We have a sewer survey contractor who wants a tethered camera crawler for the big round concrete pipes, 1,000 to 1,500 mm. We'd build about 20 a year. Their crews rope it down a 600 mm manhole, drive it up to 200 m, film the joints and laterals, and back it out. The camera has to sit on the pipe's centreline at both ends of that size range, then turn to any point of the wall and look back to at least 100 degrees from straight ahead. It needs its own light and a picture to the rear for reversing over its cable. Their 512 Hz locators must find it from the street. They also want to put 2 kg of their own instruments on top.

It works under water, so IP68 with 1 bar outside. I want 15 m/min, no more than 55 kg so two people can carry it, and no tipping on a 15 degree slope in any direction with the camera right up. Crews will knock it about: a front lamp or the rear camera should take a 150 N shove. If it gets stuck they'll haul on the tether with up to 4.4 kN.

The reel and tether already exist. You get 220 V DC at up to 4.5 A, through 200 m of 10 mm cable with two 1 mm² power cores, a data pair, a 12 V pilot pair and an earth. Plan on 600 W in the crawler. The stop button on the reel has to kill every drive. The contractor has a decent workshop and wants to change worn drive parts, lamps and outside cables with ordinary hand tools, without opening the sealed electronics. Price it in the middle of the market: not a throwaway, not a showpiece. Processes and suppliers are up to you.

**Design reasoning**

**What the manhole and the pipe fix**

Two circles set the proportions. The manhole wants everything inside 600 mm. The pipe wants a wide track and a high camera. I take 200 mm wheels with their crowns 356 mm apart and a 35 mm round outer shoulder, because in a round pipe the shoulder is what touches. In a 1,000 mm pipe the centreline then lies 35 + √(465² − 178²) = 465 mm above the wheels' floor plane, and in a 1,500 mm pipe 728 mm. The camera must cover that range, yet fold low enough for the manhole.

Everything can be under water, so I want one sealed hull with the drive motors and power electronics, and a wet, open mechanism above it.

**Raising the camera**

With the lift down, the deck's underside is at 337 mm and the hull's lid at 165 mm. That leaves 172 mm of height. To reach 728 mm the deck must rise about 335 mm, so a telescopic column would need at least three moving stages once they overlap, each with a seal in grit. A pair of parallel swinging arms is simpler, but 500 mm arms that start at 8 degrees carry the load 200 mm along the pipe over that rise, half of the 403 mm wheelbase. I choose a single scissor with 500 mm arms, going from 8 to 70 degrees. Its front pivots stay above each other, so the deck rises straight. The camera axis travels from 393 to 793 mm.

A Tr16 x 4 lead screw pushes the slider. The force it needs is deck load divided by the tangent of the arm angle. With about 14 kg on the lift, payload included (an estimate), that is 14 × 9.81 / tan 8° = 980 N at the bottom. The motor gives 2.7 N m, or 2π × 2.7 / 0.004 × 0.35 = 1,480 N. The thread rises only 4 mm in 44 mm of circumference, so it holds itself without a brake while its friction stays above 0.09. Greased bronze on steel has about 0.1 to 0.15, so that has to be tested under vibration.

At the top the same force would press 4 kN on whatever stops the deck. The controller therefore watches the motor current and stops where it means 500 N. The arms are 6 mm 6061-T6, 25 mm deep at the ends and 40 mm at the centre. If the limiter fails, the motor can push with its peak of 2,200 N. With the deck caught above its front pivots, they then see 1,100 N × 235 mm / 1,557 mm³ = 166 MPa in bending and 17 MPa in compression. Caught at the upper lamps, up to 113 mm further forward, it is 304 MPa together against 240 MPa yield. Caught at the camera head, 247 mm forward, the bending alone is 406 MPa. In both cases the arms give way, so the lift must get a second force limit that works without the controller; the model has none yet.

The pivots are 316 pins in polymer bushes, which need no grease. The rails are bent 304 channel, with acetal shoes running in them.

**Driving under water**

One motor per wheel looks tidy. But each motor is 62 mm thick and about 164 mm long, and the room is 188 mm wide, so two can't lie end to end. Four side by side take 248 mm of a 492 mm room, and boards, converter and modem need about 259 mm more. So there are two 90 W gear motors, one per side, each driving two wheels by 06B chains outside the hull. That also puts the wearing parts where the workshop can reach them. The chain pull at peak is 33 N m / 0.038 m = 870 N against 9 kN.

Speed is 36 rpm × 19/25 × π × 0.2 m = 17.2 m/min. The two sides give 2 × 22 / 0.1 = 440 N, far more than the tyres can use: submerged, I estimate 22 kg on the wheels (48 kg less about 26 litres of displaced water), so 22 × 9.81 × 0.4 = 86 N of grip. Pull is limited by weight, not power.

Each wheel axle runs in two 6004 bearings behind two back-to-back lip seals on a hardened sleeve. Eccentric rollers take up the chains through slots in the guards, with the wheels on.

The hull is milled from a 6061 block. At 20 a year a casting pattern doesn't pay, and a welded box would need its six bearing and motor seats machined after distortion anyway. Under 1 bar the 5 mm lid sees 0.75 × 0.1 × 188² / 5² = 106 MPa. A filling of 0.3 bar nitrogen shows leaks early. Most other pieces are laser-cut, turned or milled, with no tooling.

**Looking, lighting, being found**

A pan and tilt head has to chase a joint round the wall on two axes at once. I use an endless roll about the pipe's axis and a swing of 120 degrees each way across it: set the swing, then roll once round the joint. The roll runs on 1:3 gears with a 12-way slip ring behind the hollow shaft, and gives 2.4 N m. The swing motor sits in the fork and drives a 12 to 30 tooth belt for 1.1 N m. The head is nearly balanced, so both mostly turn seal drag, which has to be measured.

Light close to the lens makes murky water glow. Four 35 W lamps therefore stand on stalks, the side pair about 450 mm apart. Four small LEDs round the lens light what the head looks at to the side. Stalks fixed in their working position fail: with the lift down, the upper lamps would reach more than 600 mm above the floor. So the stalks fold by hand on clamping levers, side pair first. The bulbs are 24 V MR16 halogens in standard holders.

The rear camera and two 10 W lamps sit on a boom that folds up. A 512 Hz sonde stands in an acetal case beside the camera. Its coils lie level along the pipe, so that a locator reads its usual peak.

**Power and cables**

Both drives at peak take 16 A at 24 V, or 384 W, and the controller holds drives and lift together to that. Lamps take 160 W, and cameras and boards 35 W: 579 W. At 600 W and 90 per cent efficiency the converter draws 3.4 A, and 7.2 Ω of cores leave 195 V of the 220 V. The pilot pair is bridged behind the hull's pins, so unplugging the tether drops the supply, as the reel's stop does.

Every outside lead of the hull ends in a plug on its end walls and nothing is tied to the lid. The thick black cable to the camera is tied to a stay, so only its upper leg moves. That leg is 460 mm long and needs 440 mm with the lift up.

**In, out and apart**

The side brackets have four 12 mm rope holes. Down the manhole the crawler hangs nose first by the rear two. A bent tube hoop on the nose reaches 77 mm ahead of the camera face and lands first.

Assembly follows the sealing. Hull and drives are closed and leak-tested alone. Then come the lift, then chains, guards and wheels, then the finished deck, and last the plugs. A chain change means taking off that side's wheels and guard, all with hex keys. Taking the lift off also needs the wheels off, at one M6 screw each.

**Against the brief**

- Centreline in 1,000 to 1,500 mm pipes: met, 465 to 728 mm needed, 393 to 793 mm available.
- 600 mm manhole: to be tested. With the lift down, the lamps folded and the boom level, the rigid parts fit a 592 mm circle; tyre shoulders and the upper lamps' clamping levers come closest to it. The sonde's lead bows a few millimetres outside and will brush the ring, so the angled plug named below must bring it inside. On the rear ropes the crawler also hangs about 13 degrees askew, so it will slide down along the wall; a lower pair of holes that hangs it straight has to be worked out.
- View: met, endless roll and 120 degrees against 100; the nose hoop crosses part of the view of the floor.
- Own light and rear picture: provided; brightness to be tested.
- Locator: to be tested. The five-coil sonde must be wound to order.
- 2 kg payload: met. The lift's 980 of 1,480 N include it, and as the small rack by the camera is no place for it, the deck has four tapped M5 holes behind the camera block, 100 mm apart across the pipe and 80 mm along it. They lie between the arms, but the arms' rear shaft passes 13 mm under the deck, so the screws may stand out 8 mm below it at most.
- IP68 at 1 bar: the lid sees 106 of 240 MPa and the shaft seals are rated for 5 bar; to be tested.
- 15 m/min: met, 17.2 on the flat and 16.7 on the tyre shoulders in a 1,000 mm pipe.
- 55 kg: to be added up again. The pieces add up to about 48 kg, and that is without the electronics' cases, the sockets that are still missing and any growth of the hull, for which 7 kg are left.
- 15 degree slope: estimated tipping at 22 degrees forward, 23 sideways and 29 backward, submerged with the lift up; to be tested.
- 200 m: met for power, as 195 V arrive and the converter needs 180 V. The picture over that length, and whether 86 N drags that much cable, are to be tested; there is no ballast, and if the pull falls short, a place for some must be added.
- 4.4 kN on the tether: met at the anchor for a straight pull, 4,400 / (4 × 20.1) = 55 MPa in its M6 screws against at least 210 for A2 steel, and the tether plug is rated at 5 kN. A pull at an angle is to be tested.
- 150 N on the rear camera: to be tested. Pressed down at its far end, it puts 150 × 270 / 2 / 111 = 182 of 240 MPa in the hinge leaves at their first screw hole, but it also bends the 4 mm deck where that overhangs its rails, which has to be worked out first. Pushed up, the boom folds.
- 150 N on a front lamp: to be tested. At the lamp's rim it puts 150 × 0.075 = 11 N m on a friction joint with one M5 screw, which may slip and turn the lamp, so the joint's faces must get teeth.
- Supply and stop: met, 579 of 600 W and 3.4 of 4.5 A, and the stop cuts the rail that feeds every drive.
- Hand tools, electronics shut: met for chains, tyres, bulbs, the front lamps' cables, the tether, the thick camera cable and the lift motor's cable, which plugs into the cap of the motor's can, since a gland there would mean opening the can. Missed for the drive motors and the axle and motor seals and bearings, which open the hull, and for the cables of the rear camera, rear lamps and sonde, which end inside sealed cases. The boards, converter and modem must get two sealed cases inside the hull, one before and one behind the motors, and the drive motors' leads and those cables must plug into sockets on the outside of their cases, the sonde's with an angled plug so that its lead stays inside the manhole's ring; the room for all this has to be worked out, and the hull may grow longer and heavier. These changes aren't in the model below yet, and it can't be released without them.
- Price: not costed. It has to be added up from suppliers' prices for 20 a year and compared with mid-market crawlers before the contractor gets an offer.

One handling rule remains. Hung by the tether instead of the rope holes, the hoop leads the camera by only a few millimetres, so crews must use the holes.

design.py (build123d, millimetres) builds the pieces and their assembly, and ends with product, the parts list, where each made piece names the folder of its shop programs. Its other words: bodies: what moves as one, the first standing still; joins: how the copies of a body hold; joints: a tree, each at 0 in the pose drawn; stops: copies that meet at the end of a range; loops: pins that close a linkage; couples: gears, screws, belts and cables; rolls: how it runs on the floor; cables: drawn only; order: each copy with the way it comes from, and how far; show: about six seconds of the product at work; along: threaded on before the wire is fixed; yearly: how many are made in a year; spec: the ratings, loads, sizes and flows of such a product; drives: what moves each axis; tools: tool points with their payload. Part 1 of 6:

FILE: design.py
"""Tethered CCTV crawler for large sewers: four-wheel tractor, scissor lift, roll-and-swing camera, six lamps."""
import math

from build123d import *


# ---------------------------------------------------------------- fits and standards
FIT, TIGHT = 0.05, 0.09  # play of a pilot or journal, and grip of a press fit in acetal, both on the shaft
# Seats of bearings, bushes and lip seals are H7, pressed journals k5; all are drawn at their nominal size
PITCH = {2: 0.4, 2.5: 0.45, 3: 0.5, 4: 0.7, 5: 0.8, 6: 1, 8: 1.25}  # ISO 261, coarse
CLEAR = {2: 2.4, 3: 3.4, 4: 4.5, 5: 5.5, 6: 6.6, 8: 9}  # ISO 273, medium
CLOSE = 6.2  # for the M6 screws that take the lead screw's pull in shear
HEAD = {2: 3.8, 3: 5.5, 4: 7, 5: 8.5, 6: 10, 8: 13}  # ISO 4762
BUTTON = {3: 5.7, 4: 7.6, 5: 9.5, 6: 10.5, 8: 14}  # ISO 7380
SOCKET = {2: 1.5, 3: 2.5, 4: 3, 5: 4, 6: 5, 8: 6}
CENTRE = 3  # mouth of a centre hole
EDGE_BREAK = 0.4  # on the cut edges of pieces that are too long to be tumbled
CORD, GROOVE_W, GROOVE_H = 2, 2.7, 1.5  # O-ring cord and its groove, ISO 3601
RELIEF = 1.5  # a bore is so much wider over its cross holes, which the O-ring passes without touching
SLEEVE, SLEEVE_GRIP = 0.5, 0.08  # what a hardened wear sleeve adds to a shaft under its lip seal, and what it is stretched by

# ---------------------------------------------------------------- tractor, all under water
HULL_W, HULL_L, HULL_H = 216, 520, 102
HULL_Y, HULL_Z = 70, 58  # its middle lies under the weight of the raised deck; along y, the tractor's sizes count from there
HULL_SIDE, HULL_END, HULL_FLOOR, HULL_CORNER = 14, 14, 5, 12
PAD_W, PAD_T = 46, 6  # thickens the rear wall behind the tether's anchor
POCKETS, POCKET_Z, POCKET_DEPTH = [(-140, -112), (-68, -16), (118, 140)], (66, 140), 8  # lighten the sides under the guards
ROOM_W, ROOM_L = HULL_W - 2 * HULL_SIDE, HULL_L - 2 * HULL_END
HULL_TOP, SIDE_X = HULL_Z + HULL_H, HULL_W / 2
LID_T, LID_CORD, LID_GROOVE_W, LID_GROOVE_H, LID_LAND = 5, 3, 4, 2.3, 1.5
LID_PLAY = 0.3  # nothing is tied to the lid: it slides out forward between the lift's brackets
LID_EDGE = 4.7
LID_SCREWS = [(s * (SIDE_X - LID_EDGE), y) for s in (1, -1) for y in range(-240, 241, 60)] + [(x, s * (HULL_L / 2 - LID_EDGE)) for s in (1, -1) for x in (-35, 35)]
BOSS_D, BOSS_H, EARTH_AT, BOND_AT = 20, 8, (0, 0), (52, -11)
PLINTH = (90, 44)  # leads the converter's heat into the floor
TRAY_SCREWS = [(x, y) for x in (-60, 60) for y in (-167, 0, 167)]
TRAY_W, TRAY_L, TRAY_T, TRAY_Z = 156, 464, 3, HULL_Z + HULL_FLOOR + BOSS_H
POST_H, BOARD_T = 8, 1.6
DRIVE_BOARD, DRIVE_BOARD_Y, DRIVE_BOARD_HOLES = (150, 72), 124, [(x, y) for x in (-70, 70) for y in (-31, 31)]
TRAY_WINDOW_W, TRAY_WINDOWS = 90, [(0, 120), (DRIVE_BOARD_Y, 80)]
CONTROL_BOARD, CONTROL_BOARD_Y, CONTROL_BOARD_HOLES = (100, 72), -194, [(x, y) for x in (-45, 45) for y in (-31, 31)]
DRIVE_PLUGS = {"right": (-45, 28), "left": (0, 28), "lift": (45, 28), "loop": (-55.5, -27), "supply": (-8, -27), "link": (24, -29), "limit": (46, -29)}
CONTROL_PLUGS = {"modem": (3, -12), "rear": (38, -2), "limit": (28, -26), "link": (-20, 29)}
BRICK, BRICK_Y, BRICK_HOLES = (117, 61, 13), -120, [(x, y) for x in (-53.3, 53.3) for y in (-25.4, 25.4)]  # full brick
FUSE_AT, FUSE, FUSE_HOLES = (69, BRICK_Y), (14, 36, 16), [(0, -22), (0, 22)]
MODEM, MODEM_AT, CHOPPER, CHOPPER_AT, MODULE_HOLES = (70, 38, 20), (0, 199), (18, 38, 20), (-FUSE_AT[0], BRICK_Y), [(0, -23), (0, 23)]
PORT_Z, REAR_PORT_X, LOOP_PORT_X, LIFT_PORT_X, SENSOR_PORT_Z, SENSOR_PORT_X = 120, 43, -35, 45, 143, (58, 76)
LOOP_LEAN, LOOP_OUT = 20, 36  # of the angled plug from upright, and its axis from the hull
LOOP_PILOT, LOOP_RING_Z, LOOP_FLANGE, LOOP_FLANGE_T = 20, -7, 31, 3
LOOP_SCREWS = [(x, y) for x in (-12.3, 12.3) for y in (-12.3, 12.3)]  # square flange of shell size 16, MIL-DTL-26482: its screws clock the socket's key
LID_VALVE, LID_RELIEF = (-45, 205), (45, 205)
ANCHOR_PILOT, ANCHOR_PCD, ANCHOR_T, ANCHOR_FACE, PLUG_KEY_R, PLUG_RING_Z = 24, 47, 8, 26, 12.3, 20
HORN, HORN_ROOT = 36, 11  # the two square horns on the hull's nose that hold the hoop, and their blend
HOOP_D, HOOP_WALL, HOOP_X, HOOP_Z, HOOP_OUT, HOOP_SUNK = 22, 3, SIDE_X - HORN / 2, HULL_TOP - HORN / 2, 190, 40
HOOP_SOCKET = 23  # takes up a millimetre either way in the span of the bent legs; the set screws spring them onto the sockets' inner walls

WHEEL_D, TYRE_W, BEAD_D, BEAD_W, BEAD_SQUEEZE, BEAD_GRIP, RIM_D, RIM_T, RIM_PCD = 200, 50, 100, 34, 4, 2.5, 120, 4, 91
TYRE_SHOULDER = 35  # radius of the outer shoulder: it runs on the pipe's wall, and lets the folded crawler through a 600 manhole
AXLE_Z, MOTOR_Z = WHEEL_D / 2, 109
CHAIN_P, ROLLER_D, CHAIN_H, TOOTH_W = 9.525, 6.35, 8.26, 5.3  # ISO 606, 06B-1
CHAIN_PIN, CHAIN_W, CHAIN_JOINT = 3.28, 13.5, 3.3  # its pins, the width over them, and what the connecting link adds on one side
SMALL_TEETH, LARGE_TEETH, SHORT_LINKS, LONG_LINKS = 19, 25, 58, 72
SMALL_R, LARGE_R = (CHAIN_P / 2 / math.sin(math.pi / n) for n in (SMALL_TEETH, LARGE_TEETH))
AXLE_Y, MOTOR_Y = 201.5, 34
FLANGE_T, FLANGE_SEAT = 8, 2.8
CARRIER_PILOT, CARRIER_PCD = 50, 61
MOTOR_PILOT, MOTOR_PCD, MOTOR_FACE, MOTOR_FLANGE_D, GEARBOX_PCD, GEARBOX_SEAT = 68, 79, -22, 93, 52, 1
MOTOR_SHAFT_D, MOTOR_SHAFT_PLAY = 15, 0.02  # f7: the 6002 bearing slides on by hand, so that no pressing force goes through the gearbox
AXLE_D, AXLE_END_D, AXLE_BEARINGS, CARRIER_CLIP = 20, 18, (-20.5, -46.5), -48.4
SPROCKET_Z, SPROCKET_L, HUB_L, RIM_Z = 17, 24, 26, 22  # the pins pass flanges, bridge and guard by 4.9, a connecting link by 1.6 whichever way it faces
HUB_Z = SPROCKET_Z + SPROCKET_L
CHAIN_Z = (SPROCKET_Z + TOOTH_W / 2, HUB_Z - TOOTH_W / 2)
KEY_W, KEY_L, KEY_SUNK, KEY_Z = 6, 18, 3.5, (SPROCKET_Z + SPROCKET_L / 2, HUB_Z + 12)  # DIN 6885 A
HUB_KEYWAY = AXLE_END_D / 2 + 2.8
BRIDGE_Z, BRIDGE_T, BRIDGE_W, BRIDGE_BUSH, BRIDGE_POSTS = 50, 6, 26, 17, [(-38, 13), (38, 13)]
IDLER_D, IDLER_CORE, IDLER_L, IDLER_HEAD, IDLER_HEAD_D, IDLER_OFF = 32, 26, 48, 2, 30, 7
IDLER_GRIPS, IDLER_GRIP_D, IDLER_WINDOW = [(-8, -5), (8, -5)], 4, 22  # holes for a pin that turns the eccentric, and the slot in the guard over them
# Short and long chain: where the seats of the eccentric lie, their heights, and its turn from upright on a new chain
IDLER_SEATS = [(96, (77, 89), -100), (-90, (77, 89, 101), -120)]
GUARD_L, GUARD_H, GUARD_LEG, GUARD_T, GUARD_NOTCH, GUARD_Z, GUARD_MIDDLE = 500, 96, BRIDGE_Z + 1, 2, 5, BRIDGE_Z, AXLE_Z - 2
GUARD_POSTS, GUARD_CUT = [(-148, 122), (148, 122)], (66, 8)  # and the notch that clears the motor flange

# ---------------------------------------------------------------- scissor lift
RAIL_Z, RAIL_H, RAIL_LEG, RAIL_T, RAIL_REAR, RAIL_L = 225, 44, 20, 2.5, -320, 590
PIVOT_Y, PIVOT_Z = 243, RAIL_Z + RAIL_H / 2
ARM_L, ARM_W, ARM_T, INNER_X, OUTER_X = 500, 25, 6, 72, 80
ARM_BELLY = 40  # depth at the centre pivot
ARM_ANGLE = 30
ARM_LOW, ARM_HIGH, STOP_X, OVERRUN = 8, 70, 38, 2  # ends of the lift's travel, its stop screws, and the spare in the deck's slots
SPAN, SPAN_LOW, SPAN_HIGH = (ARM_L * math.cos(math.radians(a)) for a in (ARM_ANGLE, ARM_LOW, ARM_HIGH))
SLIDER_Y, TOP_Z = PIVOT_Y - SPAN, PIVOT_Z + ARM_L * math.sin(math.radians(ARM_ANGLE))
PIN_D, BUSH_D, SHAFT_D = 10, 12, 14
BUSH_FLANGE, ARM_PLAY = 1, 0.2  # the play lies on each side, between the inner arms and the slider and shafts that part them
SLIDER_W, SLIDER_T, SLIDER_H, SLIDER_LOCK_X, SLIDER_BORE = 2 * (INNER_X - BUSH_FLANGE - ARM_PLAY), 26, 36, 50, 30
NUT_D, NUT_SCREW_X, NUT_FLANGE, LEAD = 26, 19, 8, 4  # Tr16 x 4
SHOE_X, SHOE_W, SHOE_L, SHOE_BORE, SHOE_PLAY = SIDE_X - RAIL_LEG, 17.2, 30, 8, 0.7
BRACKET_T, BRACKET_BOLT_Z = 5, 153.5
REAR_STUDS, FRONT_STUDS = (-294, -216), (-26, 91)
REAR_BOLTS, FRONT_BOLTS = (-155, -125), (165, 210)  # into the hull
REAR_BRACKET = [(-318, 190), (-180, 146.5), (-114, 146.5), (-114, 165), (-203, 225), (-203, 265), (-213, 292), (-243, 292), (-253, 265), (-318, 265)]
FRONT_BRACKET = [(-42, 227), (78, 227), (100, 172), (153, 146.5), (222, 146.5), (222, 170), (185, 265), (175, 292), (145, 292), (135, 265), (-42, 265)]
REAR_ROPE, FRONT_ROPE, ROPE_HOLE = (-228, 278), (160, 278), 12  # the four holes stand round the centre of mass, and above it with the lift down
# the stay on the left front studs, behind the black cable
STAY_Y, STAY_H, STAY_W, STAY_FOOT, STAY_T, STAY_R, STAY_KNEE, STAY_OUT = sum(FRONT_STUDS) / 2, 139, 50, 24, 3, 4, 24, 20
LOOP_D, LOOP_SLOPE, TIE_W, TIE_T, TIE_PITCH = 16, 55, 4.8, 1.3, 26  # the black cable, its fall where it is tied, and its ties
BAR_Y, BAR_T, BAR_H, BAR_RODS = -304, 20, 30, (RAIL_Z - 8, RAIL_Z - 23)
END_PLATE, END_SCREW_X = (190, 38, 6), 50
BLOCK_W, BLOCK_H, BLOCK_SCREW_X = 120, 36, 27
LUG, LUG_Z, LUG_SCREW_X = (42, 15, 24), RAIL_Z - 8.5, 13
BULKHEAD_Y, BULKHEAD_T, BULKHEAD_BOLTS = 125, 12, (RAIL_Z - 7, RAIL_Z - 38)
BULKHEAD = [(80, -52), (80, -67), (108, -67), (108, -22), (70, -22), (70, 24), (58, 24), (58, 39)]  # right half
STRIP_X, STRIP_W, STRIP_T, SENSOR_Y = 62, 22, 3, (-240, 60)
# the lift motor and its can
LIFT_PILOT, LIFT_PCD, CAN_D, CAN_BORE, CAN_Z, CAN_L, CAN_SCREW = 36, 48, 64, 58, 10, 206, 6
LIFT_PLATE_Z, LIFT_PLATE_T, LIFT_PLATE_PCD, LIFT_MOTOR_PCD = 50, 8, 49, 32
COUPLING_Z, COUPLING_L, COUPLING_SCREWS = 22, 27, (30, 43)
COLLAR_D, COLLAR_L, COLLAR_Z, CAN_STEP = 15, 13, -15, 8.2

DECK_W, DECK_L, DECK_T, DECK_REAR = 200, 660, 4, -320
GUIDE_X, GUIDE_T, GUIDE_H, GUIDE_DROP, GUIDE_Y, GUIDE_SLOT = 88, 10, 36, 20, (-280, 265), 18
GUIDE_SCREWS = (-270, -140, -10, 120, 220)
DECK_Z = TOP_Z + GUIDE_DROP + DECK_T

# ---------------------------------------------------------------- camera block and lamps
BOX_W, BOX_H, BOX_L, BOX_Y = 144, 104, 110, 300
CAMERA_Z = DECK_Z + BOX_H / 2
BOX_WALL, BOX_BACK, BOX_CORNER, BOX_LAND = 8, 10, 24, 1.5
BOX_SCREWS, BOX_SCREW_SUNK = [(x, y) for x in (-65, 65) for y in (-45, 45)], 5.2
BOX_FEET = [(x, z) for x in (-62, 62) for z in (24, 80)]
SOCKETS = [(x, 18) for x in (41, 16, -16, -41, 0)]
ELBOW, ELBOW_AT, ELBOW_SCREW, ELBOW_PORT = (24, 38, 30), (53, -32), 14.5, 17
LOOP_CLIP_X, LOOP_PLUG_D, LOOP_PLUG_L = 10, 22, 105
SERVICE, SERVICE_Z, SERVICE_SCREWS = (54, 30, 5), 38, [(x, y) for x in (-21, 21) for y in (-9, 9)]
YOKE_T = 12
# Pivot, ends of the swing, and as set. Folded outward and down, with the lift down, the crawler passes a manhole of 600
ROOTS = [((98, 7), (-30, 15), 3), ((38, 93), (-25, 62), 43), ((-38, 93), (118, 205), 120), ((-98, 7), (165, 210), 175)]
TILTS, LEVER_TURNS = [0, 0, -15, 0], [40, -15, 30, 0]
STALK_D, STALK_LAP, STALK_FLAT, STALK_SEAT, STALK_L, SPIGOT_D, SPIGOT_L = 20, 26, 3, 7.5, 48, 12, 14
STOP_R, STOP_PIN, STOP_SUNK, STOP_SLOT, ROOT_R, LOCK_WASHER = 12, 4, 6, 4.5, 18, 1.6
KNUCKLE_D, KNUCKLE_Z, KNUCKLE_LAP, KNUCKLE_NOSE, KNUCKLE_SEAT = 26, 84, 68, 7, 9
NECK_D, NECK_Z, NECK_FLOOR, NECK_GRIP, NECK_SCREWS = 36, 74, 95, 18, [(-9, 8), (9, 8)]
NECK_COLLAR_D, NECK_COLLAR_L, NECK_COLLAR_Z = 42, 4, 75
LAMP_D, LAMP_L, LAMP_R, LAMP_FLAT, LAMP_NECK, LAMP_THREAD = 62, 72, 128, 26, 22, 57
LAMP_BOSS_D, LAMP_BOSS_H = 46, 2  # the step on a lamp's back
GASKET_T, GASKET_GAP = 2, 1.6  # a lamp's gasket, and the room that its bezel leaves it
RACK, RACK_X, RACK_SCREWS = (40, 118, 3), 80, [(68, 24), (80, 7)]
SONDE_AT, SONDE_FOOT, SONDE_L, SONDE_ROOF = (-91, 331), 26, 116, 3
SONDE_SEAT, SONDE_PIN, SONDE_PIN_X, SONDE_PIN_SUNK = SONDE_FOOT + 11, 2, 5.5, 7  # two pins keep the sonde's coils along the pipe
# the roll drive
ROLL_PILOT, ROLL_PCD, ROLL_FLANGE, ROLL_D, ROLL_BEARINGS, ROLL_CLIP = 46, 56, 7, 25, (-8, 13), -9.65
MODULE, GEAR_TEETH, PINION_TEETH, GEAR_W, BACKLASH = 1, 54, 18, 8, 0.06
PINION_X, GEAR_Z, ROLL_LOCK_Z = MODULE * (GEAR_TEETH + PINION_TEETH) / 2, -30, 38.5
MOUNT_Z, MOUNT_T, MOUNT_POSTS = 23, 3, [(x, y) for x in (-38, 46) for y in (-30, 30)]
ROLL_MOTOR_OFF, ROLL_MOTOR_PCD, SLIP_PCD = 7, 31, 18
ROLL_NOSE, ROLL_STEP, ROLL_RING_Z = 22, 10, 44.3  # the shaft's O-ring lies on a nose that passes the fork's set screw untouched
ROLL_END, ROLL_SOCKET_D, ROLL_SOCKET_L = 49, 12, 14  # the nose holds the socket that the fork plugs into
HOME_D, HOME_L, MAGNET_H, ROLL_HOME_R, SWING_HOME_R, HOME_WALL = 4, 8, 2, 16, 14.5, 1.5
CAMERA_BOARD, CAMERA_BOARD_X, CAMERA_POST_H = (76, 68), -19, 30
CAMERA_BOARD_WAY = (-CAMERA_BOARD_X, 0, 6)  # for the slip ring's cable
CAMERA_PLUGS = {"supply": (0, -27), "link": (18, -27), "roll": (32, 1.5), "head": (-3.5, 0), **{f"socket {k + 1}": (x, 28) for k, x in enumerate((22, 11, -11, -22, 0))}}
CAMERA_BOARD_HOLES = [(x, y) for x in (-33, 33) for y in (-29, 29)]
FORK_Y, FORK_W, FORK_L, FORK_H, FORK_BORE, FORK_BORE_Y, FORK_SOCKET = 345, 68, 56, 54, 30, 34, 16
FORK_WAY, FORK_PLUG_L, HEAD_CONNECTOR, HEAD_CONNECTOR_X = 10.5, 3, (10, 13, 4), 40
FORK_SCREWS = [(y, z) for y in (8, 44) for z in (-21.5, 21.5)]
SWING_MOTOR_Y, BELT_C, BELT_P, PULLEY_TEETH, PULLEY_Z = 37, 70, 3, (12, 30), 13.2  # GT3 3M, 68 teeth
SWING_Y = SWING_MOTOR_Y + BELT_C
CHEEK_T, CHEEK_FLOOR, CHEEK_RECESS, CHEEK_SUNK, CHEEK_LAND, BELT_ROOM = 23, 11.5, 5.5, 4.5, 1.2, (16.5, 12)
SWING_MOTOR_SCREW, SWING_MOTOR_SEAT, BELT_SET = 8.5, 8.5, 0.5  # the motor slides by BELT_SET each way
CHEEK_BOLTS = [(SWING_Y - y, z) for y, z in FORK_SCREWS]
COVER_SCREWS, COVER_T = [(-23.5, 0)] + [(x, s * y) for x, y in ((2, 23.5), (42, 22.5), (82, 17)) for s in (1, -1)], 2
HEAD_D, HEAD_W, HEAD_FLAT, HEAD_BORE, HEAD_DEPTH, TRUNNION_D = 80, 66, 28, 46, 54, 12
FACE, FACE_SCREWS, ZOOM_SCREW_Y = (56, 64, 10), [(x, y) for x in (-21, 21) for y in (-26, 26)], 18.5
HEAD_LIGHT, HEAD_LIGHTS = (9, 6), [(x, y) for x in (-11, 11) for y in (-18, 18)]
SWING, SWING_STOP_R, SWING_GROOVE = 120, 21, (6, 2.5)

# ---------------------------------------------------------------- rear boom
HINGE_Y, HINGE_H, HINGE_TOP, HINGE_W, HINGE_PIN, HINGE_JOURNAL, HINGE_ENDS = -300, 13, 16, 29.6, 20, 12, (-20, 39)
HINGE_GAP, HINGE_HEEL, HINGE_WING = 1, -14, 32  # the cap is a lever: it puts over three times the wing screw's pull on the pin
HINGE_SCREWS = [(x, y) for x in (-9.5, 9.5) for y in (HINGE_HEEL, HINGE_WING)]
LEAF_X, LEAF_T, LEAF_TAIL, LEAF_SCREWS = 20, 10, 11, (-32, -46)
BOOM_W, BOOM_LEG, BOOM_T, BOOM_Y = 60, 16, 3, (-620, -324)
CRADLE_Y, CRADLE_T, CRADLE_DROP, CRADLE_SCREW_X = -552, 12, 31, 20
REAR_LAMPS, REAR_LAMP_D, REAR_LAMP_L, REAR_LAMP_THREAD, REAR_LAMP_SCREW = [(-50, 5), (50, 5)], 36, 46, 32, 12
REAR_CAMERA_D, REAR_CAMERA_L, REAR_CAMERA_Y, REAR_CAMERA_BORE = 50, 82, -520, 42
REAR_CAP_PORT, REAR_CAP_GLANDS, REAR_CAP_STEP = (0, -8), [(-9.5, 9.5), (9.5, 9.5)], 6.6
REAR_MODULE_Z, REAR_WALL_Z = 58, 64  # the board camera's face, and the wall of the case that its lens screws into
LENS_SLEEVE, LENS_SLEEVE_L = (12, 18), 7  # squeezed between the two, it loads the thread and keeps the camera upright as it is set


# ---------------------------------------------------------------- half sections of turned pieces: (diameter, z, chamfer)
def ring_groove(d, z, way=1):
    """An O-ring groove in a pilot of diameter d, starting at z."""
    return [(d - FIT, z), (d - 2 * GROOVE_H, z), (d - 2 * GROOVE_H, z + way * GROOVE_W), (d - FIT, z + way * GROOVE_W)]


def clip_groove(d, groove, z, width):
    """A circlip groove from z over its width."""
    return [(d, z), (groove, z), (groove, z + width), (d, z + width)]


def relieved(bore, z, step, way=1):
    """The mouth at z of a bore that is wider over its cross holes, and narrows on a cone."""
    return [(bore + RELIEF, z, 0.5), (bore + RELIEF, z + way * (step + 0.2)), (bore, z + way * (step + 0.2 + RELIEF))]


def stepped(bore, z, step, way=1):
    """The root at z of the pilot that fills such a mouth."""
    return [(bore + RELIEF - FIT, z), (bore + RELIEF - FIT, z + way * step, 0.3), (bore - FIT, z + way * step)]


def cross_shaft(half, end, groove=None, seat=0):
    """A scissor shaft with a journal at each end, and behind it a seat that is bonded into an arm."""
    pin = PIN_D - FIT
    step = [(BUSH_D - FIT, half), (BUSH_D - FIT, half + seat, 0.3)] if seat else []
    right = [(SHAFT_D, half, 0.3), *step, (pin, half + seat), *(clip_groove(pin, 8, groove, 1.05) if groove else []), (pin, end, 0.5), (0, end)]
    return [(d, -z, *c) for d, z, *c in reversed(right)] + right


def bezel(d, thread, lip, glass, glass_t, length):
    """A lamp's screw ring; z = 0 is the lamp body's front."""
    top = GASKET_GAP + glass_t
    return [(thread, -length), (d, -length, 0.5), (d, top + 3, 1.5), (lip, top + 3, 0.5), (lip, top), (glass + 0.4, top), (glass + 0.4, 1), (thread + 0.4, 1), (thread + 0.4, -2), (thread, -2)]


CARRIER = [(42, -51.5, 0.5), (CARRIER_PILOT - FIT, -51.5, 1), *ring_groove(CARRIER_PILOT, -8), (CARRIER_PILOT - FIT, 0), (75, 0, 0.5), (75, FLANGE_T, 0.5),
           (21.2, FLANGE_T), (21.2, 6.5), (35, 6.5), (35, -8.5, 0.5), (42, -8.5), *clip_groove(42, 44.5, CARRIER_CLIP + 1.85, -1.85)]
AXLE = [(0, -47.5), (AXLE_D, -47.5, 0.5), (AXLE_D, -34.5), (25, -34.5, 0.3), (25, -20.5, 0.3), (AXLE_D, -20.5), (AXLE_D, SPROCKET_Z, 0.3), (AXLE_END_D - 0.02, SPROCKET_Z),
        (AXLE_END_D - 0.02, HUB_Z + HUB_L - 1, 0.5), (0, HUB_Z + HUB_L - 1)]
MOTOR_FLANGE = [(40, MOTOR_FACE, 0.5), (MOTOR_PILOT - FIT, MOTOR_FACE, 1), *ring_groove(MOTOR_PILOT, -8), (MOTOR_PILOT - FIT, 0), (MOTOR_FLANGE_D, 0, 0.5), (MOTOR_FLANGE_D, FLANGE_T, 0.5),
                (16, FLANGE_T), (16, 6.5), (26, 6.5), (26, -8.5, 0.5), (32, -8.5), (32, -17.5, 0.5), (40, -17.5)]
WHEEL_HUB = [(AXLE_END_D, 0, 0.5), (36, 0, 0.5), (36, RIM_Z - RIM_T), (RIM_D, RIM_Z - RIM_T, 1), (RIM_D, RIM_Z, 0.5), (BEAD_D, RIM_Z), (BEAD_D, RIM_Z + BEAD_W, 1),
             (82, RIM_Z + BEAD_W, 0.5), (82, HUB_L), (AXLE_END_D, HUB_L, 0.5)]
IDLER = [(0, 0), (IDLER_CORE - 0.2, 0, 0.5), (IDLER_CORE - 0.2, IDLER_L - IDLER_HEAD), (IDLER_HEAD_D, IDLER_L - IDLER_HEAD, 0.3), (IDLER_HEAD_D, IDLER_L, 0.5), (0, IDLER_L)]
IDLER_ROLLER = [(IDLER_CORE, 0.3, 0.5), (IDLER_D, 0.3, 0.5), (IDLER_D, IDLER_L - IDLER_HEAD - 0.3, 0.5), (IDLER_CORE, IDLER_L - IDLER_HEAD - 0.3, 0.5)]
ANCHOR = [(14, -18, 0.3), (ANCHOR_PILOT - FIT, -18, 1), *ring_groove(ANCHOR_PILOT, -10), (ANCHOR_PILOT - FIT, 0), (60, 0, 0.5), (60, ANCHOR_T, 0.5), (27.6, ANCHOR_T), (27.6, 12),
          (30, 12), (30, ANCHOR_FACE, 1), (21.4, ANCHOR_FACE), (20, ANCHOR_FACE - 1.5), (20, 4), (14, 4)]
PIVOT_PIN = [(0, 0), (32, 0, 0.5), (32, 5, 0.5), (20, 5), (20, 18.3, 0.5), (PIN_D - FIT, 18.3), *clip_groove(PIN_D - FIT, 8, 25.6, 1.05), (PIN_D - FIT, 29, 0.5), (0, 29)]
SLIDER_PIN = [(0, 0), (PIN_D - 0.03, 0, 0.5), (PIN_D - 0.03, 47.2, 0.3), (SHOE_BORE + TIGHT, 47.2), (SHOE_BORE + TIGHT, 63, 0.5), (0, 63)]
CENTRE_SHAFT = cross_shaft(INNER_X - ARM_PLAY, 89.5, OUTER_X + ARM_T + 0.1)
FRONT_SHAFT = cross_shaft(SLIDER_W / 2, GUIDE_X + GUIDE_T)
REAR_SHAFT = cross_shaft(OUTER_X, GUIDE_X + GUIDE_T, seat=ARM_T)
SPACER = [(10.2, 0), (18, 0, 0.5), (18, 9.8, 0.5), (10.2, 9.8)]
DECK_ROLLER = [(PIN_D, 0, 0.3), (24, 0, 0.3), (24, 1.8), (GUIDE_SLOT - 0.1, 1.8), (GUIDE_SLOT - 0.1, 11.8, 0.5), (PIN_D, 11.8, 0.3)]
LIFT_HOUSING = [(COLLAR_D + 1, -BULKHEAD_T), (LIFT_PILOT - FIT, -BULKHEAD_T, 0.5), (LIFT_PILOT - FIT, 0), (CAN_D, 0, 0.5), (CAN_D, CAN_Z), *stepped(CAN_BORE, CAN_Z, CAN_STEP), *ring_groove(CAN_BORE, 20.5),
                (CAN_BORE - FIT, 25.5), (57, 26.5), (57, LIFT_PLATE_Z, 0.5), (42, LIFT_PLATE_Z, 0.5), (42, 22), (30, 22, 0.5), *clip_groove(30, 31.4, 13.35, -1.3), (30, -2), (24, -2, 0.5), (24, -10.5), (COLLAR_D + 1, -10.5)]
THRUST_COLLAR = [(PIN_D + FIT, 0, 0.3), (COLLAR_D, 0, 0.2), (COLLAR_D, COLLAR_L, 0.3), (PIN_D + FIT, COLLAR_L, 0.2)]
LIFT_PLATE = [(25, -2), (42 - FIT, -2, 0.3), (42 - FIT, 0), (57, 0, 0.5), (57, LIFT_PLATE_T, 0.5), (25, LIFT_PLATE_T, 0.3)]
COUPLING = [(8, 0, 0.3), (20, 0, 0.5), (20, COUPLING_L, 0.5), (8, COUPLING_L, 0.3)]
MOTOR_CAN = [*reversed(relieved(CAN_BORE, 0, CAN_STEP)), (CAN_D, 0, 0.3), (CAN_D, CAN_L, 0.3), *relieved(CAN_BORE, CAN_L, CAN_STEP, -1)]
CAN_CAP = [(0, -16), (CAN_BORE - FIT, -16, 1), *ring_groove(CAN_BORE, -13.2), *reversed(stepped(CAN_BORE, 0, CAN_STEP, -1)), (CAN_D, 0), (CAN_D, 4, 1), (0, 4)]
ROLL_HOUSING = [(37, -YOKE_T, 0.5), (ROLL_PILOT - FIT, -YOKE_T, 0.8), *ring_groove(ROLL_PILOT, -6), (ROLL_PILOT - FIT, 0), (66, 0, 0.5), (66, ROLL_FLANGE, 0.5), (44, ROLL_FLANGE), (44, 31, 1),
                (26.2, 31), (26.2, 29), (35, 29), (35, 20, 0.3), (37, 20), *clip_groove(37, 39, ROLL_CLIP + 1.6, -1.6)]
ROLL_SHAFT = [(8, GEAR_Z, 0.5), (ROLL_D - 0.03, GEAR_Z, 0.5), (ROLL_D - 0.03, -11), (ROLL_D, -10), (ROLL_D, -1), (28, -1), (28, 13), (ROLL_D, 13), (ROLL_D, 31), (ROLL_D - FIT, 32),
              (ROLL_D - FIT, 42.7, 0.5), (ROLL_NOSE - FIT, 42.7), *ring_groove(ROLL_NOSE, ROLL_RING_Z), (ROLL_NOSE - FIT, ROLL_END, 0.6),
              (ROLL_SOCKET_D, ROLL_END, 0.5), (ROLL_SOCKET_D, ROLL_END - ROLL_SOCKET_L), (8, ROLL_END - ROLL_SOCKET_L)]
GEAR_BLANK = [(ROLL_D, 0, 0.5), (38, 0, 0.5), (38, 8), (MODULE * (GEAR_TEETH + 2), 8), (MODULE * (GEAR_TEETH + 2), 8 + GEAR_W), (ROLL_D, 8 + GEAR_W, 0.5)]
PINION_BLANK = [(6, 0, 0.3), (14, 0, 0.3), (14, 9), (MODULE * (PINION_TEETH + 2), 9), (MODULE * (PINION_TEETH + 2), 9 + GEAR_W), (6, 9 + GEAR_W, 0.3)]
HEAD_BARREL = [(0, -49), (TRUNNION_D, -49, 0.5), *clip_groove(TRUNNION_D, 11.5, -46.65, 1.1), (TRUNNION_D, -HEAD_W / 2), (HEAD_D, -HEAD_W / 2, 2), (HEAD_D, HEAD_W / 2, 2), (TRUNNION_D, HEAD_W / 2),
               *clip_groove(TRUNNION_D, 11.5, 45.55, 1.1), (TRUNNION_D, 56, 0.5), (0, 56)]
STALK = [(0, -10), (STALK_D, -10, 1), (STALK_D, STALK_L, 0.5), (SPIGOT_D - FIT, STALK_L), (SPIGOT_D - FIT, STALK_L + SPIGOT_L, 0.5), (0, STALK_L + SPIGOT_L)]
KNUCKLE = [(0, STALK_L + SPIGOT_L + 0.5), (SPIGOT_D, STALK_L + SPIGOT_L + 0.5), (SPIGOT_D, STALK_L, 0.5), (KNUCKLE_D, STALK_L, 1.5), (KNUCKLE_D, KNUCKLE_Z + KNUCKLE_NOSE), (0, KNUCKLE_Z + KNUCKLE_NOSE)]
NECK = [(0, NECK_Z), (NECK_D, NECK_Z, 1), (NECK_D, LAMP_R - LAMP_FLAT, 0.3), (0, LAMP_R - LAMP_FLAT)]
NECK_COLLAR = [(NECK_D + FIT, 0, 0.3), (NECK_COLLAR_D, 0, 0.5), (NECK_COLLAR_D, NECK_COLLAR_L, 0.5), (NECK_D + FIT, NECK_COLLAR_L, 0.3)]
LAMP_BODY = [(0, 0), (LAMP_BOSS_D, 0, 0.5), (LAMP_BOSS_D, LAMP_BOSS_H), (LAMP_D, LAMP_BOSS_H, 1), (LAMP_D, LAMP_L - 12, 0.3), (55, LAMP_L - 12), (55, LAMP_L - 9), (LAMP_THREAD, LAMP_L - 9), (LAMP_THREAD, LAMP_L, 0.7),
             (50.4, LAMP_L), (50.4, LAMP_L - 2), (47.5, LAMP_L - 2), (47.5, 46), (30, 37), (30, 7), (0, 7)]
LAMP_BEZEL = bezel(LAMP_D, LAMP_THREAD, 46, 54, 4, 12)
REAR_LAMP_BODY = [(0, 0), (REAR_LAMP_D - 2, 0, 0.5), (REAR_LAMP_D - 2, REAR_LAMP_L - 10), (30, REAR_LAMP_L - 10), (30, REAR_LAMP_L - 7.5), (REAR_LAMP_THREAD, REAR_LAMP_L - 7.5),
                  (REAR_LAMP_THREAD, REAR_LAMP_L, 0.7), (25.4, REAR_LAMP_L), (25.4, REAR_LAMP_L - 2), (22.5, REAR_LAMP_L - 2), (22.5, 10), (0, 10)]
REAR_LAMP_BEZEL = bezel(REAR_LAMP_D, REAR_LAMP_THREAD, 25, 29, 3, 10)
REAR_CAMERA = [*reversed(relieved(REAR_CAMERA_BORE, 0, REAR_CAP_STEP)), (REAR_CAMERA_D - FIT, 0, 0.3), (REAR_CAMERA_D - FIT, REAR_CAMERA_L, 0.8), (44, REAR_CAMERA_L), (24, 72), (20, 72), (20, 70), (0, 70), (0, REAR_WALL_Z), (REAR_CAMERA_BORE, REAR_WALL_Z)]
REAR_CAP = [(0, -11), (36, -11), (36, -14), (REAR_CAMERA_BORE - FIT, -14, 1), *ring_groove(REAR_CAMERA_BORE, -11.2), *reversed(stepped(REAR_CAMERA_BORE, 0, REAR_CAP_STEP, -1)),
            (REAR_CAMERA_D, 0), (REAR_CAMERA_D, 4, 0.5), (0, 4)]
BOOM_PIN_END = [(HINGE_PIN - 0.03, LEAF_X - LEAF_T / 2, 0.5), (HINGE_JOURNAL - 0.03, LEAF_X - LEAF_T / 2), (HINGE_JOURNAL - 0.03, 31, 0.5), (0, 31)]
BOOM_PIN = [(d, -z, *c) for d, z, *c in reversed(BOOM_PIN_END)] + BOOM_PIN_END
SONDE_POST = [(0, 0), (16, 0, 0.5), (16, SONDE_FOOT - 4), (36, SONDE_FOOT - 4, 0.5), (36, SONDE_FOOT), (25, SONDE_FOOT), (25, SONDE_FOOT + 3), (28, SONDE_FOOT + 3), (28, SONDE_SEAT, 0.7), (0, SONDE_SEAT)]
SONDE_CASE = [(28, 0, 0.5), (36, 0, 0.5), (36, 36), (28, SONDE_L - 3), (23, SONDE_L), (0, SONDE_L), (0, SONDE_L - SONDE_ROOF), (21, SONDE_L - SONDE_ROOF), (21, 15), (28.4, 15), (28.4, 12), (28, 12)]


# ---------------------------------------------------------------- features
UP, DOWN = (Align.CENTER, Align.CENTER, Align.MIN), (Align.CENTER, Align.CENTER, Align.MAX)
X, Y, Z = Vector(1, 0, 0), Vector(0, 1, 0), Vector(0, 0, 1)


def frame(at, z, x=None):
    """A place whose z points along the given direction."""
    return Location(Plane(origin=at, x_dir=x or (Y if abs(Vector(z).X) > 0.9 else X), z_dir=z))


def top(points, z):
    return [Pos(x, y, z) for x, y in points]


def under(points, z):
    return [frame((x, y, z), -Z) for x, y in points]


def circle(pcd, count, start=45):
    return [(pcd / 2 * math.cos(a), pcd / 2 * math.sin(a)) for a in (math.radians(start + k * 360 / count) for k in range(count))]


def radial(d, z, angles):
    return [Rot(0, 0, a) * frame((d / 2, 0, z), X) for a in angles]


def corners(profile):
    """The points (radius, z) of a half section, with its chamfers cut."""
    out, plain = [], [Vector(p[0] / 2, p[1]) for p in profile]
    for k, (point, here) in enumerate(zip(profile, plain)):
        near = [plain[k - 1], plain[(k + 1) % len(plain)]]
        out += [here + (q - here).normalized() * point[2] for q in near] if len(point) > 2 else [here]
    return [(p.X, p.Y) for p in out]


def section(profile):
    with BuildSketch(Plane.XZ) as half:
        Polygon(*corners(profile), align=None)
    return half.sketch


def holes(places, d, depth, lead=0):
    """Plain holes; each place's z points out of the metal."""
    with Locations(*places):
        Cylinder(d / 2, depth, align=DOWN, mode=Mode.SUBTRACT)
        if lead:
            Cone(d / 2, d / 2 + lead, lead, align=DOWN, mode=Mode.SUBTRACT)


def tapped(places, d, depth, pitch=None):
    """Blind threads, drilled two pitches deeper."""
    pitch = pitch or PITCH[d]
    holes(places, d, depth)
    holes(places, d - pitch, depth + 2 * pitch)


def rims(plate, slots=False):
    """The edges round both faces of a plate, and those round its slots."""
    sides = plate.faces().filter_by(Axis.Z)
    return [edge for side in sides for wire in [side.outer_wire(), *(side.inner_wires() if slots else [])] for edge in wire.edges()]


def centre_hole(z):
    """For the tailstock, in the end at z."""
    with Locations((0, 0, z)):
        Cone(0, CENTRE / 2, CENTRE / 2, align=DOWN, mode=Mode.SUBTRACT)


def counterbored(places, d, depth, sunk):
    holes(places, CLEAR[d], depth)
    holes(places, HEAD[d] + 1, sunk)


def ring_seat(place, d):
    """The outline of a face groove for an O-ring of bore d."""
    with BuildSketch() as groove:
        Circle((d + CORD + GROOVE_W) / 2)
        Circle((d + CORD - GROOVE_W) / 2, mode=Mode.SUBTRACT)
    return place * groove.sketch


def cord_seat(width, length, corner, land, groove):
    """The outline of a groove that runs round a pocket."""
    with BuildSketch() as seat:
        for out, mode in ((land + groove, Mode.ADD), (land, Mode.SUBTRACT)):
            RectangleRounded(width + 2 * out, length + 2 * out, corner + out, mode=mode)
    return seat.sketch


def rounded(points, radius):
    with BuildSketch() as shape:
        Polygon(*points, align=None)
        fillet(shape.vertices(), radius)
    return shape.sketch


def egg(a, ra, b, rb):
    """Two circles and the tangents between them."""
    a, b = Vector(a), Vector(b)
    lean = math.degrees(math.acos((ra - rb) / (b - a).length))
    left, right = ((b - a).normalized().rotate(Axis.Z, s * lean) for s in (1, -1))
    along = (b - a).normalized()
    with BuildSketch() as shape:
        with BuildLine():
            ThreePointArc(a + left * ra, a - along * ra, a + right * ra)
            Line(a + right * ra, b + right * rb)
            ThreePointArc(b + right * rb, b + along * rb, b + left * rb)
            Line(b + left * rb, a + left * ra)
        make_face()
    return shape.sketch


def arc_slot(centre, r, start, angle, width):
    with BuildSketch() as shape:
        SlotArc(Edge.make_circle(r, start_angle=start, end_angle=start + angle), width)
    return Pos(*centre) * shape.sketch


def channel(width, leg, t):
    """The section of a bent channel across x: the web's outside lies on z = 0, the inner radius is t."""
    with BuildSketch(Plane.YZ) as shape:
        RectangleRounded(width, 2 * leg, 2 * t, align=(Align.CENTER, Align.MIN))
        with Locations((0, t)):
            RectangleRounded(width - 2 * t, 2 * leg, t, align=(Align.CENTER, Align.MIN), mode=Mode.SUBTRACT)
        with Locations((0, leg)):
            Rectangle(2 * width, 2 * leg, align=(Align.CENTER, Align.MIN), mode=Mode.SUBTRACT)
    return shape.sketch


def involute(teeth):
    """The outline of a spur gear of 20 degrees; a tooth points along x."""
    pitch = MODULE * teeth / 2
    base, tip, root = pitch * math.cos(math.radians(20)), pitch + MODULE, pitch - 1.25 * MODULE
    roll = lambda r: math.sqrt(max(r / base, 1) ** 2 - 1) - math.acos(min(base / r, 1))
    half = lambda r: math.degrees((math.pi * MODULE / 2 - BACKLASH) / (2 * pitch) + roll(pitch) - roll(r))
    at = lambda r, a: Vector(r, 0).rotate(Axis.Z, a)
    start, step = max(base, root), 360 / teeth
    with BuildSketch() as shape:
        with BuildLine():
            for a in (k * step for k in range(teeth)):
                for s in (-1, 1):
                    ThreePointArc(*(at(r, a + s * half(r)) for r in (start, pitch, tip)))
                    if start > root:
                        Line(at(root, a + s * half(root)), at(start, a + s * half(start)))
                ThreePointArc(at(tip, a - half(tip)), at(tip, a), at(tip, a + half(tip)))
                ThreePointArc(at(root, a + half(root)), at(root, a + step / 2), at(root, a + step - half(root)))
        make_face()
    return shape.sketch


# ---------------------------------------------------------------- the chain runs
def chain_run(axle_y, links, seats):
    """In the side's plane, with the motor at the origin: the pins of a chain that runs anticlockwise, and the turn of the axle's sprocket.
    A wheel is its middle and its radius, which is negative for the roller outside the loop."""
    y, heights, idler_turn = seats
    motor, axle = (Vector(), SMALL_R), (Vector(axle_y - MOTOR_Y, AXLE_Z - MOTOR_Z), LARGE_R)
    roller = (Vector(y - MOTOR_Y, heights[0] - MOTOR_Z) + Vector(0, IDLER_OFF).rotate(Axis.Z, idler_turn), -math.hypot(IDLER_D + CHAIN_H + FIT, CHAIN_P) / 2)
    wheels = [motor, roller, axle, motor] if axle_y > MOTOR_Y else [motor, axle, roller, motor]
    rim = lambda wheel, heading: wheel[0] + Vector(0, -wheel[1]).rotate(Axis.Z, heading)
    step = lambda wheel: math.degrees(2 * math.asin(CHAIN_P / 2 / wheel[1]))
    headings = [math.degrees(math.atan2((b - a).Y, (b - a).X) - math.asin((rb - ra) / (b - a).length)) for (a, ra), (b, rb) in zip(wheels, wheels[1:])]
    spans = [rim(b, heading) - rim(a, heading) for a, b, heading in zip(wheels, wheels[1:], headings)]
    wraps = [(after - before) / step(wheel) % abs(360 / step(wheel)) for wheel, before, after in zip(wheels[1:], headings, headings[1:] + headings[:1])]
    pitch = sum(span.length for span in spans) / (links - sum(wraps))
    pins, s = [], (90 - headings[0]) / step(motor) % 1
    for start, wheel, heading, span, wrap in zip(wheels, wheels[1:], headings, spans, wraps):
        free = span.length / pitch
        if wheel is axle:
            turn = heading - 90 + (s - free) * step(axle)
        while s < free + wrap:
            pins.append(rim(start, heading) + span * (s / free) if s < free else rim(wheel, heading + (s - free) * step(wheel)))
            s += 1
        s -= free + wrap
    return pins, turn


RUNS = [chain_run(AXLE_Y, SHORT_LINKS, IDLER_SEATS[0]), chain_run(-AXLE_Y, LONG_LINKS, IDLER_SEATS[1])]
HULL = Pos(0, HULL_Y, 0)
SIDES = [HULL, HULL * Rot(0, 0, 180)]  # the left drive is the right one turned round
AXLES = [side * frame((SIDE_X, y, AXLE_Z), X) for side in SIDES for y in (AXLE_Y, -AXLE_Y)]
MOTORS = [side * frame((SIDE_X, MOTOR_Y, MOTOR_Z), X) for side in SIDES]
IDLERS = [side * frame((SIDE_X, y, heights[0]), X) * Rot(0, 0, turn) for side in SIDES for y, heights, turn in IDLER_SEATS]
IDLER_HOLES = [side * frame((SIDE_X, y, z), X) for side in SIDES for y, heights, _ in IDLER_SEATS for z in heights]
GUARD_SEATS = [side * frame((SIDE_X, y, z), X) for side in SIDES for y, z in GUARD_POSTS]
BRACKET_BOLTS = [frame((s * SIDE_X, y, BRACKET_BOLT_Z), s * X) for s in (1, -1) for y in REAR_BOLTS + FRONT_BOLTS]
TETHER_PORT, REAR_PORT = (HULL * frame((x, -HULL_L / 2, PORT_Z), -Y) for x in (0, REAR_PORT_X))
LOOP_PORT, LIFT_PORT = (HULL * frame((x, HULL_L / 2, PORT_Z), Y) * Rot(0, 0, -lean) for x, lean in ((LOOP_PORT_X, LOOP_LEAN), (LIFT_PORT_X, 0)))
SENSOR_PORTS = [HULL * frame((x, -HULL_L / 2, SENSOR_PORT_Z), -Y) for x in SENSOR_PORT_X]
HOOP_SEATS = [HULL * frame((s * HOOP_X, HULL_L / 2 + HORN, HOOP_Z), Y) for s in (1, -1)]
HOOP_SCREWS = [HULL * frame((s * SIDE_X, (HULL_L + HORN) / 2, HOOP_Z), s * X) for s in (1, -1)]
TRAY_POSTS = [(x, y + DRIVE_BOARD_Y) for x, y in DRIVE_BOARD_HOLES] + [(x, y + CONTROL_BOARD_Y) for x, y in CONTROL_BOARD_HOLES]
BRICK_SCREWS = [(x, y + BRICK_Y) for x, y in BRICK_HOLES]
FUSE_SCREWS = [(x + FUSE_AT[0], y + FUSE_AT[1]) for x, y in FUSE_HOLES]
MODULE_SCREWS = [(x + u, y + v) for u, v in (MODEM_AT, CHOPPER_AT) for x, y in MODULE_HOLES]


def each(frames, places):
    return [f * p for f in frames for p in places]

# ---------------------------------------------------------------- tractor
def make_hull():
    """The threads and the tops of the bosses and the plinth are masked from the anodising: through them the tray, the lid and the anchor are earthed."""
    own = lambda places: each([Pos(0, -HULL_Y, -HULL_Z)], places)
    with BuildPart() as hull:
        with BuildSketch():
            RectangleRounded(HULL_W, HULL_L, 10)
        extrude(amount=HULL_H)
        with BuildSketch(Plane.XY.offset(HULL_H - HORN)):
            with Locations((0, HULL_L / 2)):
                Rectangle(HULL_W, 2 * HORN)
                Rectangle(HULL_W - 2 * HORN, HORN, align=(Align.CENTER, Align.MIN), mode=Mode.SUBTRACT)
            fillet(vertices().group_by(Axis.Y)[1], HORN_ROOT)
            fillet(vertices().group_by(Axis.Y)[-1], 3)
        extrude(amount=HORN)
        with BuildSketch(Plane.XY.offset(HULL_FLOOR)):
            Rectangle(ROOM_W, ROOM_L)
            with Locations((0, -ROOM_L / 2)):
                Trapezoid(PAD_W + 2 * PAD_T, PAD_T, 45, align=(Align.CENTER, Align.MIN), mode=Mode.SUBTRACT)
            fillet(vertices().group_by(Axis.Y)[1], PAD_T)
            fillet(vertices().group_by(Axis.Y)[0] + vertices().group_by(Axis.Y)[-1], HULL_CORNER)
        extrude(amount=HULL_H, mode=Mode.SUBTRACT)
        with BuildSketch(*own(each(SIDES, [frame((SIDE_X, 0, POCKET_Z[0]), X)]))):
            for start, end in POCKETS:
                with Locations((start, 0)):
                    RectangleRounded(end - start, POCKET_Z[1] - POCKET_Z[0], 9, align=Align.MIN)
        extrude(amount=-POCKET_DEPTH, mode=Mode.SUBTRACT)
        with BuildSketch(Plane.XY.offset(HULL_FLOOR)):
            with Locations(*TRAY_SCREWS, EARTH_AT):
                Circle(BOSS_D / 2)
            with Locations((0, BRICK_Y)):
                RectangleRounded(*PLINTH, 8)
        extrude(amount=BOSS_H)
        tapped(top(TRAY_SCREWS + [EARTH_AT], HULL_FLOOR + BOSS_H), 4, 8.5)
        extrude(Pos(0, 0, HULL_H) * cord_seat(ROOM_W, ROOM_L, HULL_CORNER, LID_LAND, LID_GROOVE_W), -LID_GROOVE_H, mode=Mode.SUBTRACT)
        tapped(top(LID_SCREWS, HULL_H), 5, 10.5)
        holes(own(AXLES), CARRIER_PILOT, HULL_SIDE, 1)
        holes(own(MOTORS), MOTOR_PILOT, HULL_SIDE, 1)
        tapped(own(each(AXLES, top(circle(CARRIER_PCD, 4), 0)) + each(MOTORS, top(circle(MOTOR_PCD, 4), 0)) + GUARD_SEATS), 5, 9)
        tapped(own(BRACKET_BOLTS + IDLER_HOLES), 6, 9)
        holes(own([TETHER_PORT]), ANCHOR_PILOT, HULL_END + PAD_T, 1)
        tapped(own(each([TETHER_PORT], top(circle(ANCHOR_PCD, 4), 0))), 6, 14)
        holes(own(HOOP_SEATS), HOOP_SOCKET, HOOP_SUNK, 0.5)
        holes(own(HOOP_SCREWS), 5, SIDE_X - HOOP_X)
        holes(own([REAR_PORT, LIFT_PORT]), 16, HULL_END)  # EN 60423, M16 x 1.5
        holes(own([LOOP_PORT]), LOOP_PILOT, HULL_END, 1)
        tapped(own(each([LOOP_PORT], top(LOOP_SCREWS, 0))), 3, 8)
        holes(own(SENSOR_PORTS), 10, HULL_END)  # M10 x 0.75, for M8 sockets to IEC 61076-2-104
    return hull.part


def make_nose_hoop():
    """Lands first when the crawler is lowered nose down, and meets obstacles ahead of the plugs and cables.
    It stays elastic under 1.8 kN across its tip, near four times the crawler's weight. The horns' ends lie on y = 0."""
    bend = HOOP_OUT - HOOP_X
    with BuildPart() as hoop:
        with BuildLine() as path:
            Line((HOOP_X, -HOOP_SUNK), (HOOP_X, bend))
            ThreePointArc((HOOP_X, bend), (0, HOOP_OUT), (-HOOP_X, bend))
            Line((-HOOP_X, bend), (-HOOP_X, -HOOP_SUNK))
        with BuildSketch(Plane(origin=(HOOP_X, -HOOP_SUNK, 0), z_dir=Y)):
            Circle(HOOP_D / 2)
            Circle(HOOP_D / 2 - HOOP_WALL, mode=Mode.SUBTRACT)
        sweep(path=path.wire())
    return hoop.part


def make_lid():
    with BuildPart() as lid:
        with BuildSketch():
            RectangleRounded(HULL_W - 2 * LID_PLAY, HULL_L, 10)
        extrude(amount=LID_T)
        chamfer(rims(lid), EDGE_BREAK)
        holes(top(LID_SCREWS, LID_T), CLEAR[5], LID_T)
        holes(top([LID_VALVE, LID_RELIEF], LID_T), 10, LID_T)  # M10 x 1
    return lid.part


def make_tray():
    """It stays bare, and has an earth screw of its own."""
    with BuildPart() as tray:
        with BuildSketch():
            RectangleRounded(TRAY_W, TRAY_L, 8)
            for y, length in TRAY_WINDOWS:
                with Locations((0, y)):
                    RectangleRounded(TRAY_WINDOW_W, length, 8, mode=Mode.SUBTRACT)
        extrude(amount=TRAY_T)
        holes(top(TRAY_SCREWS, TRAY_T), CLEAR[4], TRAY_T)
        holes(top(TRAY_POSTS + BRICK_SCREWS + FUSE_SCREWS + MODULE_SCREWS, TRAY_T), 3, TRAY_T)
        holes(top([BOND_AT], TRAY_T), 4, TRAY_T)
    return tray.part


def board(size, screws, ways=()):
    with BuildPart() as bare:
        with BuildSketch():
            RectangleRounded(*size, 2)
        extrude(amount=BOARD_T)
        holes(top(screws, BOARD_T), 3.2, BOARD_T)
        for x, y, d in ways:
            holes([Pos(x, y, BOARD_T)], d, BOARD_T)
    return bare.part


def make_drive_board():
    return board(DRIVE_BOARD, DRIVE_BOARD_HOLES)


def make_control_board():
    return board(CONTROL_BOARD, CONTROL_BOARD_HOLES)


def make_camera_board():
    return board(CAMERA_BOARD, CAMERA_BOARD_HOLES, [CAMERA_BOARD_WAY])


def make_axle_carrier():
    """Takes two 6004 bearings, a DIN 472 circlip and two 20 x 35 x 7 seals behind a grit lip."""
    with BuildPart() as carrier:
        revolve(section(CARRIER), axis=Axis.Z)
        counterbored(top(circle(CARRIER_PCD, 4), FLANGE_T), 5, FLANGE_T, FLANGE_T - FLANGE_SEAT)
    return carrier.part


def make_axle():
    with BuildPart() as axle:
        revolve(section(AXLE), axis=Axis.Z)
        with BuildSketch(Plane.YZ.offset(AXLE_END_D / 2 - KEY_SUNK)):
            with Locations(*[(0, z) for z in KEY_Z]):
                SlotOverall(KEY_L + 0.2, KEY_W, rotation=90)
        extrude(amount=KEY_W, mode=Mode.SUBTRACT)
        tapped([Pos(0, 0, HUB_Z + HUB_L - 1)], 6, 15)
    return axle.part


def make_motor_flange():
    """Centres the gearbox, and takes a 6002 bearing and two 15 x 26 x 7 seals."""
    with BuildPart() as flange:
        revolve(section(MOTOR_FLANGE), axis=Axis.Z)
        counterbored(top(circle(MOTOR_PCD, 4), FLANGE_T), 5, FLANGE_T, FLANGE_T - FLANGE_SEAT)
        counterbored(top(circle(GEARBOX_PCD, 4, 0), FLANGE_T), 5, FLANGE_T - MOTOR_FACE, FLANGE_T - GEARBOX_SEAT)
        holes(top(BRIDGE_POSTS, FLANGE_T), 6, FLANGE_T)
    return flange.part


def make_shaft_bridge():
    """Holds the motor shaft's end in a bush, so that both chains pull between two bearings."""
    with BuildPart() as bridge:
        with BuildSketch():
            for post_at in BRIDGE_POSTS:
                add(egg((0, 0), BRIDGE_W / 2, post_at, 8))
        extrude(amount=BRIDGE_T)
        holes([Pos(0, 0, BRIDGE_T)], BRIDGE_BUSH, BRIDGE_T)
        holes(top(BRIDGE_POSTS, BRIDGE_T), CLEAR[6], BRIDGE_T)
    return bridge.part


def make_wheel_hub():
    with BuildPart() as hub:
        revolve(section(WHEEL_HUB), axis=Axis.Z)
        Box(HUB_KEYWAY, KEY_W, HUB_L, align=(Align.MIN, Align.CENTER, Align.MIN), mode=Mode.SUBTRACT)
        holes(top(circle(59, 6, 30), HUB_L), 18, HUB_L - RIM_Z + RIM_T)  # drains
        tapped(top(circle(RIM_PCD, 6, 0), RIM_Z + BEAD_W), 4, 9.5)
    return hub.part
